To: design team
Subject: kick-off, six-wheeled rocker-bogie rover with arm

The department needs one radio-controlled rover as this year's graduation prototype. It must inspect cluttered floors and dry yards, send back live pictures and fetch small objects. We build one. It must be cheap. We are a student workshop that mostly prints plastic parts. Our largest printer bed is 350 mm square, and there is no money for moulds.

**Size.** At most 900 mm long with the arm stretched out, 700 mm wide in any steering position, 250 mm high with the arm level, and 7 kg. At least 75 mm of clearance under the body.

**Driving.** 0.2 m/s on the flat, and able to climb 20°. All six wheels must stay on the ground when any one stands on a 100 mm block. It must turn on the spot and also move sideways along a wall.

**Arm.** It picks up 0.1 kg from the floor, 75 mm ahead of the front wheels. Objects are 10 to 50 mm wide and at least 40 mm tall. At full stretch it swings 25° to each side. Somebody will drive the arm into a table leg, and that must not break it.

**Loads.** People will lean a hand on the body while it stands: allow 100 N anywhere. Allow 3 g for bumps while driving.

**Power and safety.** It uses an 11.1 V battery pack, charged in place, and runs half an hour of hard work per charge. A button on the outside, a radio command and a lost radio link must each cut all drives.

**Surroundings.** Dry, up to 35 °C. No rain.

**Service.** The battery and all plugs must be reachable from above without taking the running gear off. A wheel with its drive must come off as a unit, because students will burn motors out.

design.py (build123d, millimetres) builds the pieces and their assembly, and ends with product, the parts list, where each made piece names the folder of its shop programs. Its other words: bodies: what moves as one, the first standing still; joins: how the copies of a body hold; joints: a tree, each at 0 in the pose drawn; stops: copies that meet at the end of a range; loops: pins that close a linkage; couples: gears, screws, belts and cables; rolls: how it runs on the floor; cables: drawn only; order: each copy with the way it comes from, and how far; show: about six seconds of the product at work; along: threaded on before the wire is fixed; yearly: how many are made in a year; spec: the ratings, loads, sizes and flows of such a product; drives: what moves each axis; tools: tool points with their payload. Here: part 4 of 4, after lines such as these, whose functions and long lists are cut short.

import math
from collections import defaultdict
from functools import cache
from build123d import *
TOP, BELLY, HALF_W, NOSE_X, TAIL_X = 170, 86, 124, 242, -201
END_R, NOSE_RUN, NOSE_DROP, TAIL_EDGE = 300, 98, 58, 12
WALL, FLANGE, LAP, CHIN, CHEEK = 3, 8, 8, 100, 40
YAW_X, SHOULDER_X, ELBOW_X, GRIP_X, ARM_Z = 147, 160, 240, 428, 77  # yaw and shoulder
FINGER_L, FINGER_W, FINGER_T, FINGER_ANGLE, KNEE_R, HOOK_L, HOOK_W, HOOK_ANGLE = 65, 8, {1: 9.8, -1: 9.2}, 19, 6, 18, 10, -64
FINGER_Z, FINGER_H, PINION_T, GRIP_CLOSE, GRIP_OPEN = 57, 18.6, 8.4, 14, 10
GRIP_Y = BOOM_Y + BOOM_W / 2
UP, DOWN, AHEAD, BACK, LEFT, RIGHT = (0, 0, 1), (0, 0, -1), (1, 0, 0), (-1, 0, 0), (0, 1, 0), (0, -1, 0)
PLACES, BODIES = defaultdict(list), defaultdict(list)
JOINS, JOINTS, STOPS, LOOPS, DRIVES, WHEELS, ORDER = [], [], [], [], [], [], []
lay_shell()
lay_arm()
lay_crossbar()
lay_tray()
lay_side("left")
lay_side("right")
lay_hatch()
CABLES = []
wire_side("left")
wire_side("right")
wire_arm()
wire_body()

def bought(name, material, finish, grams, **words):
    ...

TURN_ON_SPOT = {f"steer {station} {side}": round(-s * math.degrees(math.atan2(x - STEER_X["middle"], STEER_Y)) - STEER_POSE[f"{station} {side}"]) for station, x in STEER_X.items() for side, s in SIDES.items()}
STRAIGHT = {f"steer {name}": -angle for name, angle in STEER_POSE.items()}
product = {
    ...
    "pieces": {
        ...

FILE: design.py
        "Countersunk screw M3x8": {"bought": "ISO10642 M3x8"},
        "Countersunk screw M3x10": {"bought": "ISO10642 M3x10"},
        "Countersunk screw M3x12": {"bought": "ISO10642 M3x12"},
        "Set screw M3x5": {"bought": "ISO4026 M3x5"},
        "Tapping screw 2.2x6.5": {"bought": "TAPPING 2.2x6.5"},
        "Tapping screw 2.9x9.5": {"bought": "TAPPING 2.9x9.5"},
        "Tapping screw 2.9x13": {"bought": "TAPPING 2.9x13"},
        "Tapping screw 3.5x9.5": {"bought": "TAPPING 3.5x9.5"},
        "Tapping screw 3.5x13": {"bought": "TAPPING 3.5x13"},
        "Socket XH2": bought("JST XH 2-way header and plug, 3 A", "pa66", "white plastic", 0.2),
        "Plug XH2": bought("JST XH 2-way header and plug, 3 A", "pa66", "white plastic", 0.25),
        "Socket XH3": bought("JST XH 3-way header and plug, 3 A", "pa66", "white plastic", 0.25),
        "Plug XH3": bought("JST XH 3-way header and plug, 3 A", "pa66", "white plastic", 0.35),
        "Socket XH11": bought("JST XH 11-way header and plug, 3 A", "pa66", "white plastic", 0.75),
        "Plug XH11": bought("JST XH 11-way header and plug, 3 A", "pa66", "white plastic", 1.2),
        "Socket SL3": bought("Molex SL 3-way header and plug, 3 A", "pa66", "black plastic", 0.45),
        "Plug SL3": bought("Molex SL 3-way header and plug, 3 A", "pa66", "black plastic", 0.6),
        "Socket XT60": bought("XT60 board connector and plug, 30 A", "pa66", "yellow plastic", 2),
        "Plug XT60": bought("XT60 board connector and plug, 30 A", "pa66", "yellow plastic", 3.4),
        "Motor coupler": bought("wire-to-wire connector pair, XH 2-way, 3 A", "pa66", "white plastic", 0.6),
        "Servo coupler": bought("keyed servo plug and extension socket, 3-way, 3 A", "pa66", "black plastic", 1),
        "Lead coupler": bought("wire-to-wire connector pair, XH 3-way, 3 A", "pa66", "white plastic", 0.8),
    },
    "bodies": dict(BODIES),
    "joins": JOINS,
    "joints": JOINTS,
    "stops": STOPS,
    "loops": LOOPS,
    "couples": [
        {"follows": "finger left", "drive": "grip", "ratio": -1, "between": ["Finger left-1", "Pinion-1"]},
        {"follows": "finger right", "drive": "finger left", "ratio": -1, "between": ["Finger right-1", "Finger left-1"]},
    ],
    "rolls": {"along": list(AHEAD), "wheels": WHEELS},
    "drives": DRIVES,
    "tools": [{"on": "Gripper frame-1", "at": [GRIP_X + 25, GRIP_Y, FINGER_Z + FINGER_T[-1] / 2], "payload_kg": 0.1}],
    # Battery, 11.1 V, 40 A through its protection board: two 14 AWG leads and an XT60 plug (30 A) to the drive board, then the blade fuse F1 (25 A).
    #   It is charged in place, at 12.6 V and 2 A, by the socket in the tail, two 22 AWG wires and a resettable fuse.
    # Logic, 0.6 A: F2 (1.1 A) and the power switch feed the coils of all four relays, the video sender with its camera, and the 5 V regulator U1
    #   for controller, pulse chip, radio receiver and yaw angle sensor (three-core leads). The controller's program is not part of this design.
    # 11.1 V drives, 20.3 A with all 16 stalled: relay K1 (35 A). Its coil runs through the power switch, the stop button (two 22 AWG wires each) and a transistor
    #   that the controller holds on, so the switch, the button, a stop sent by radio or a lost link each cut them all.
    #   Three brake relays have their coils in parallel with K1's. At rest they short each wheel motor between its resettable fuse and its plug, so that a tripped fuse doesn't undo the brake.
    #   One DRV8871 bridge and two 22 AWG wires for each motor. Wheels: limited to 1.03 A, and a resettable fuse in each lead holds 0.5 A and trips a stall by 1 A. Yaw: 0.6 A.
    #   Servo converter: XT60 and 14 AWG, 13.5 A.
    # 6 V servos, 22.5 A with all nine stalled: converter (25 A), 14 AWG, XT60, servo board, nine three-core leads. A resettable fuse in each holds 1.1 A and trips by 1.95 A,
    #   under a stall's 2.5 A. Pulses come from the controller, and the gripper's current goes back to it from a shunt, by the eleven grey wires.
    # About 7 W are lost inside the body; its 0.3 m2 of wall shed them at some 6 K.
    "cables": CABLES,
    "order": ORDER,
    "show": [
        {"move": STRAIGHT, "seconds": 0.3},
        {"move": {"roll": 250}, "seconds": 1.1},
        {"move": {"rocker left": 8, "bogie left": -15, "bogie right": 15}, "seconds": 0.5},
        {"move": {"rocker left": 0, "bogie left": 0, "bogie right": 0}, "seconds": 0.3},
        {"move": {"shoulder": 24, "elbow": -23, "grip": -GRIP_OPEN}, "seconds": 0.7},
        {"move": {"grip": GRIP_CLOSE - 1}, "seconds": 0.4},
        {"move": {"shoulder": 10, "elbow": -55, "yaw": 30}, "seconds": 0.9},
        {"move": {"yaw": -30, **TURN_ON_SPOT}, "seconds": 1},
        {"move": {"yaw": 0, "shoulder": 0, "elbow": 0, "grip": 0, **STRAIGHT}, "seconds": 0.8},
    ],
    "spec": {"grams": 5700, "volts": 11.1,
             "loads": [{"on": "Nose left-1", "newtons": 100, "way": list(DOWN), "at": [NOSE_X - NOSE_RUN, WALL, TOP]}]},  # a hand that leans on the nose
}
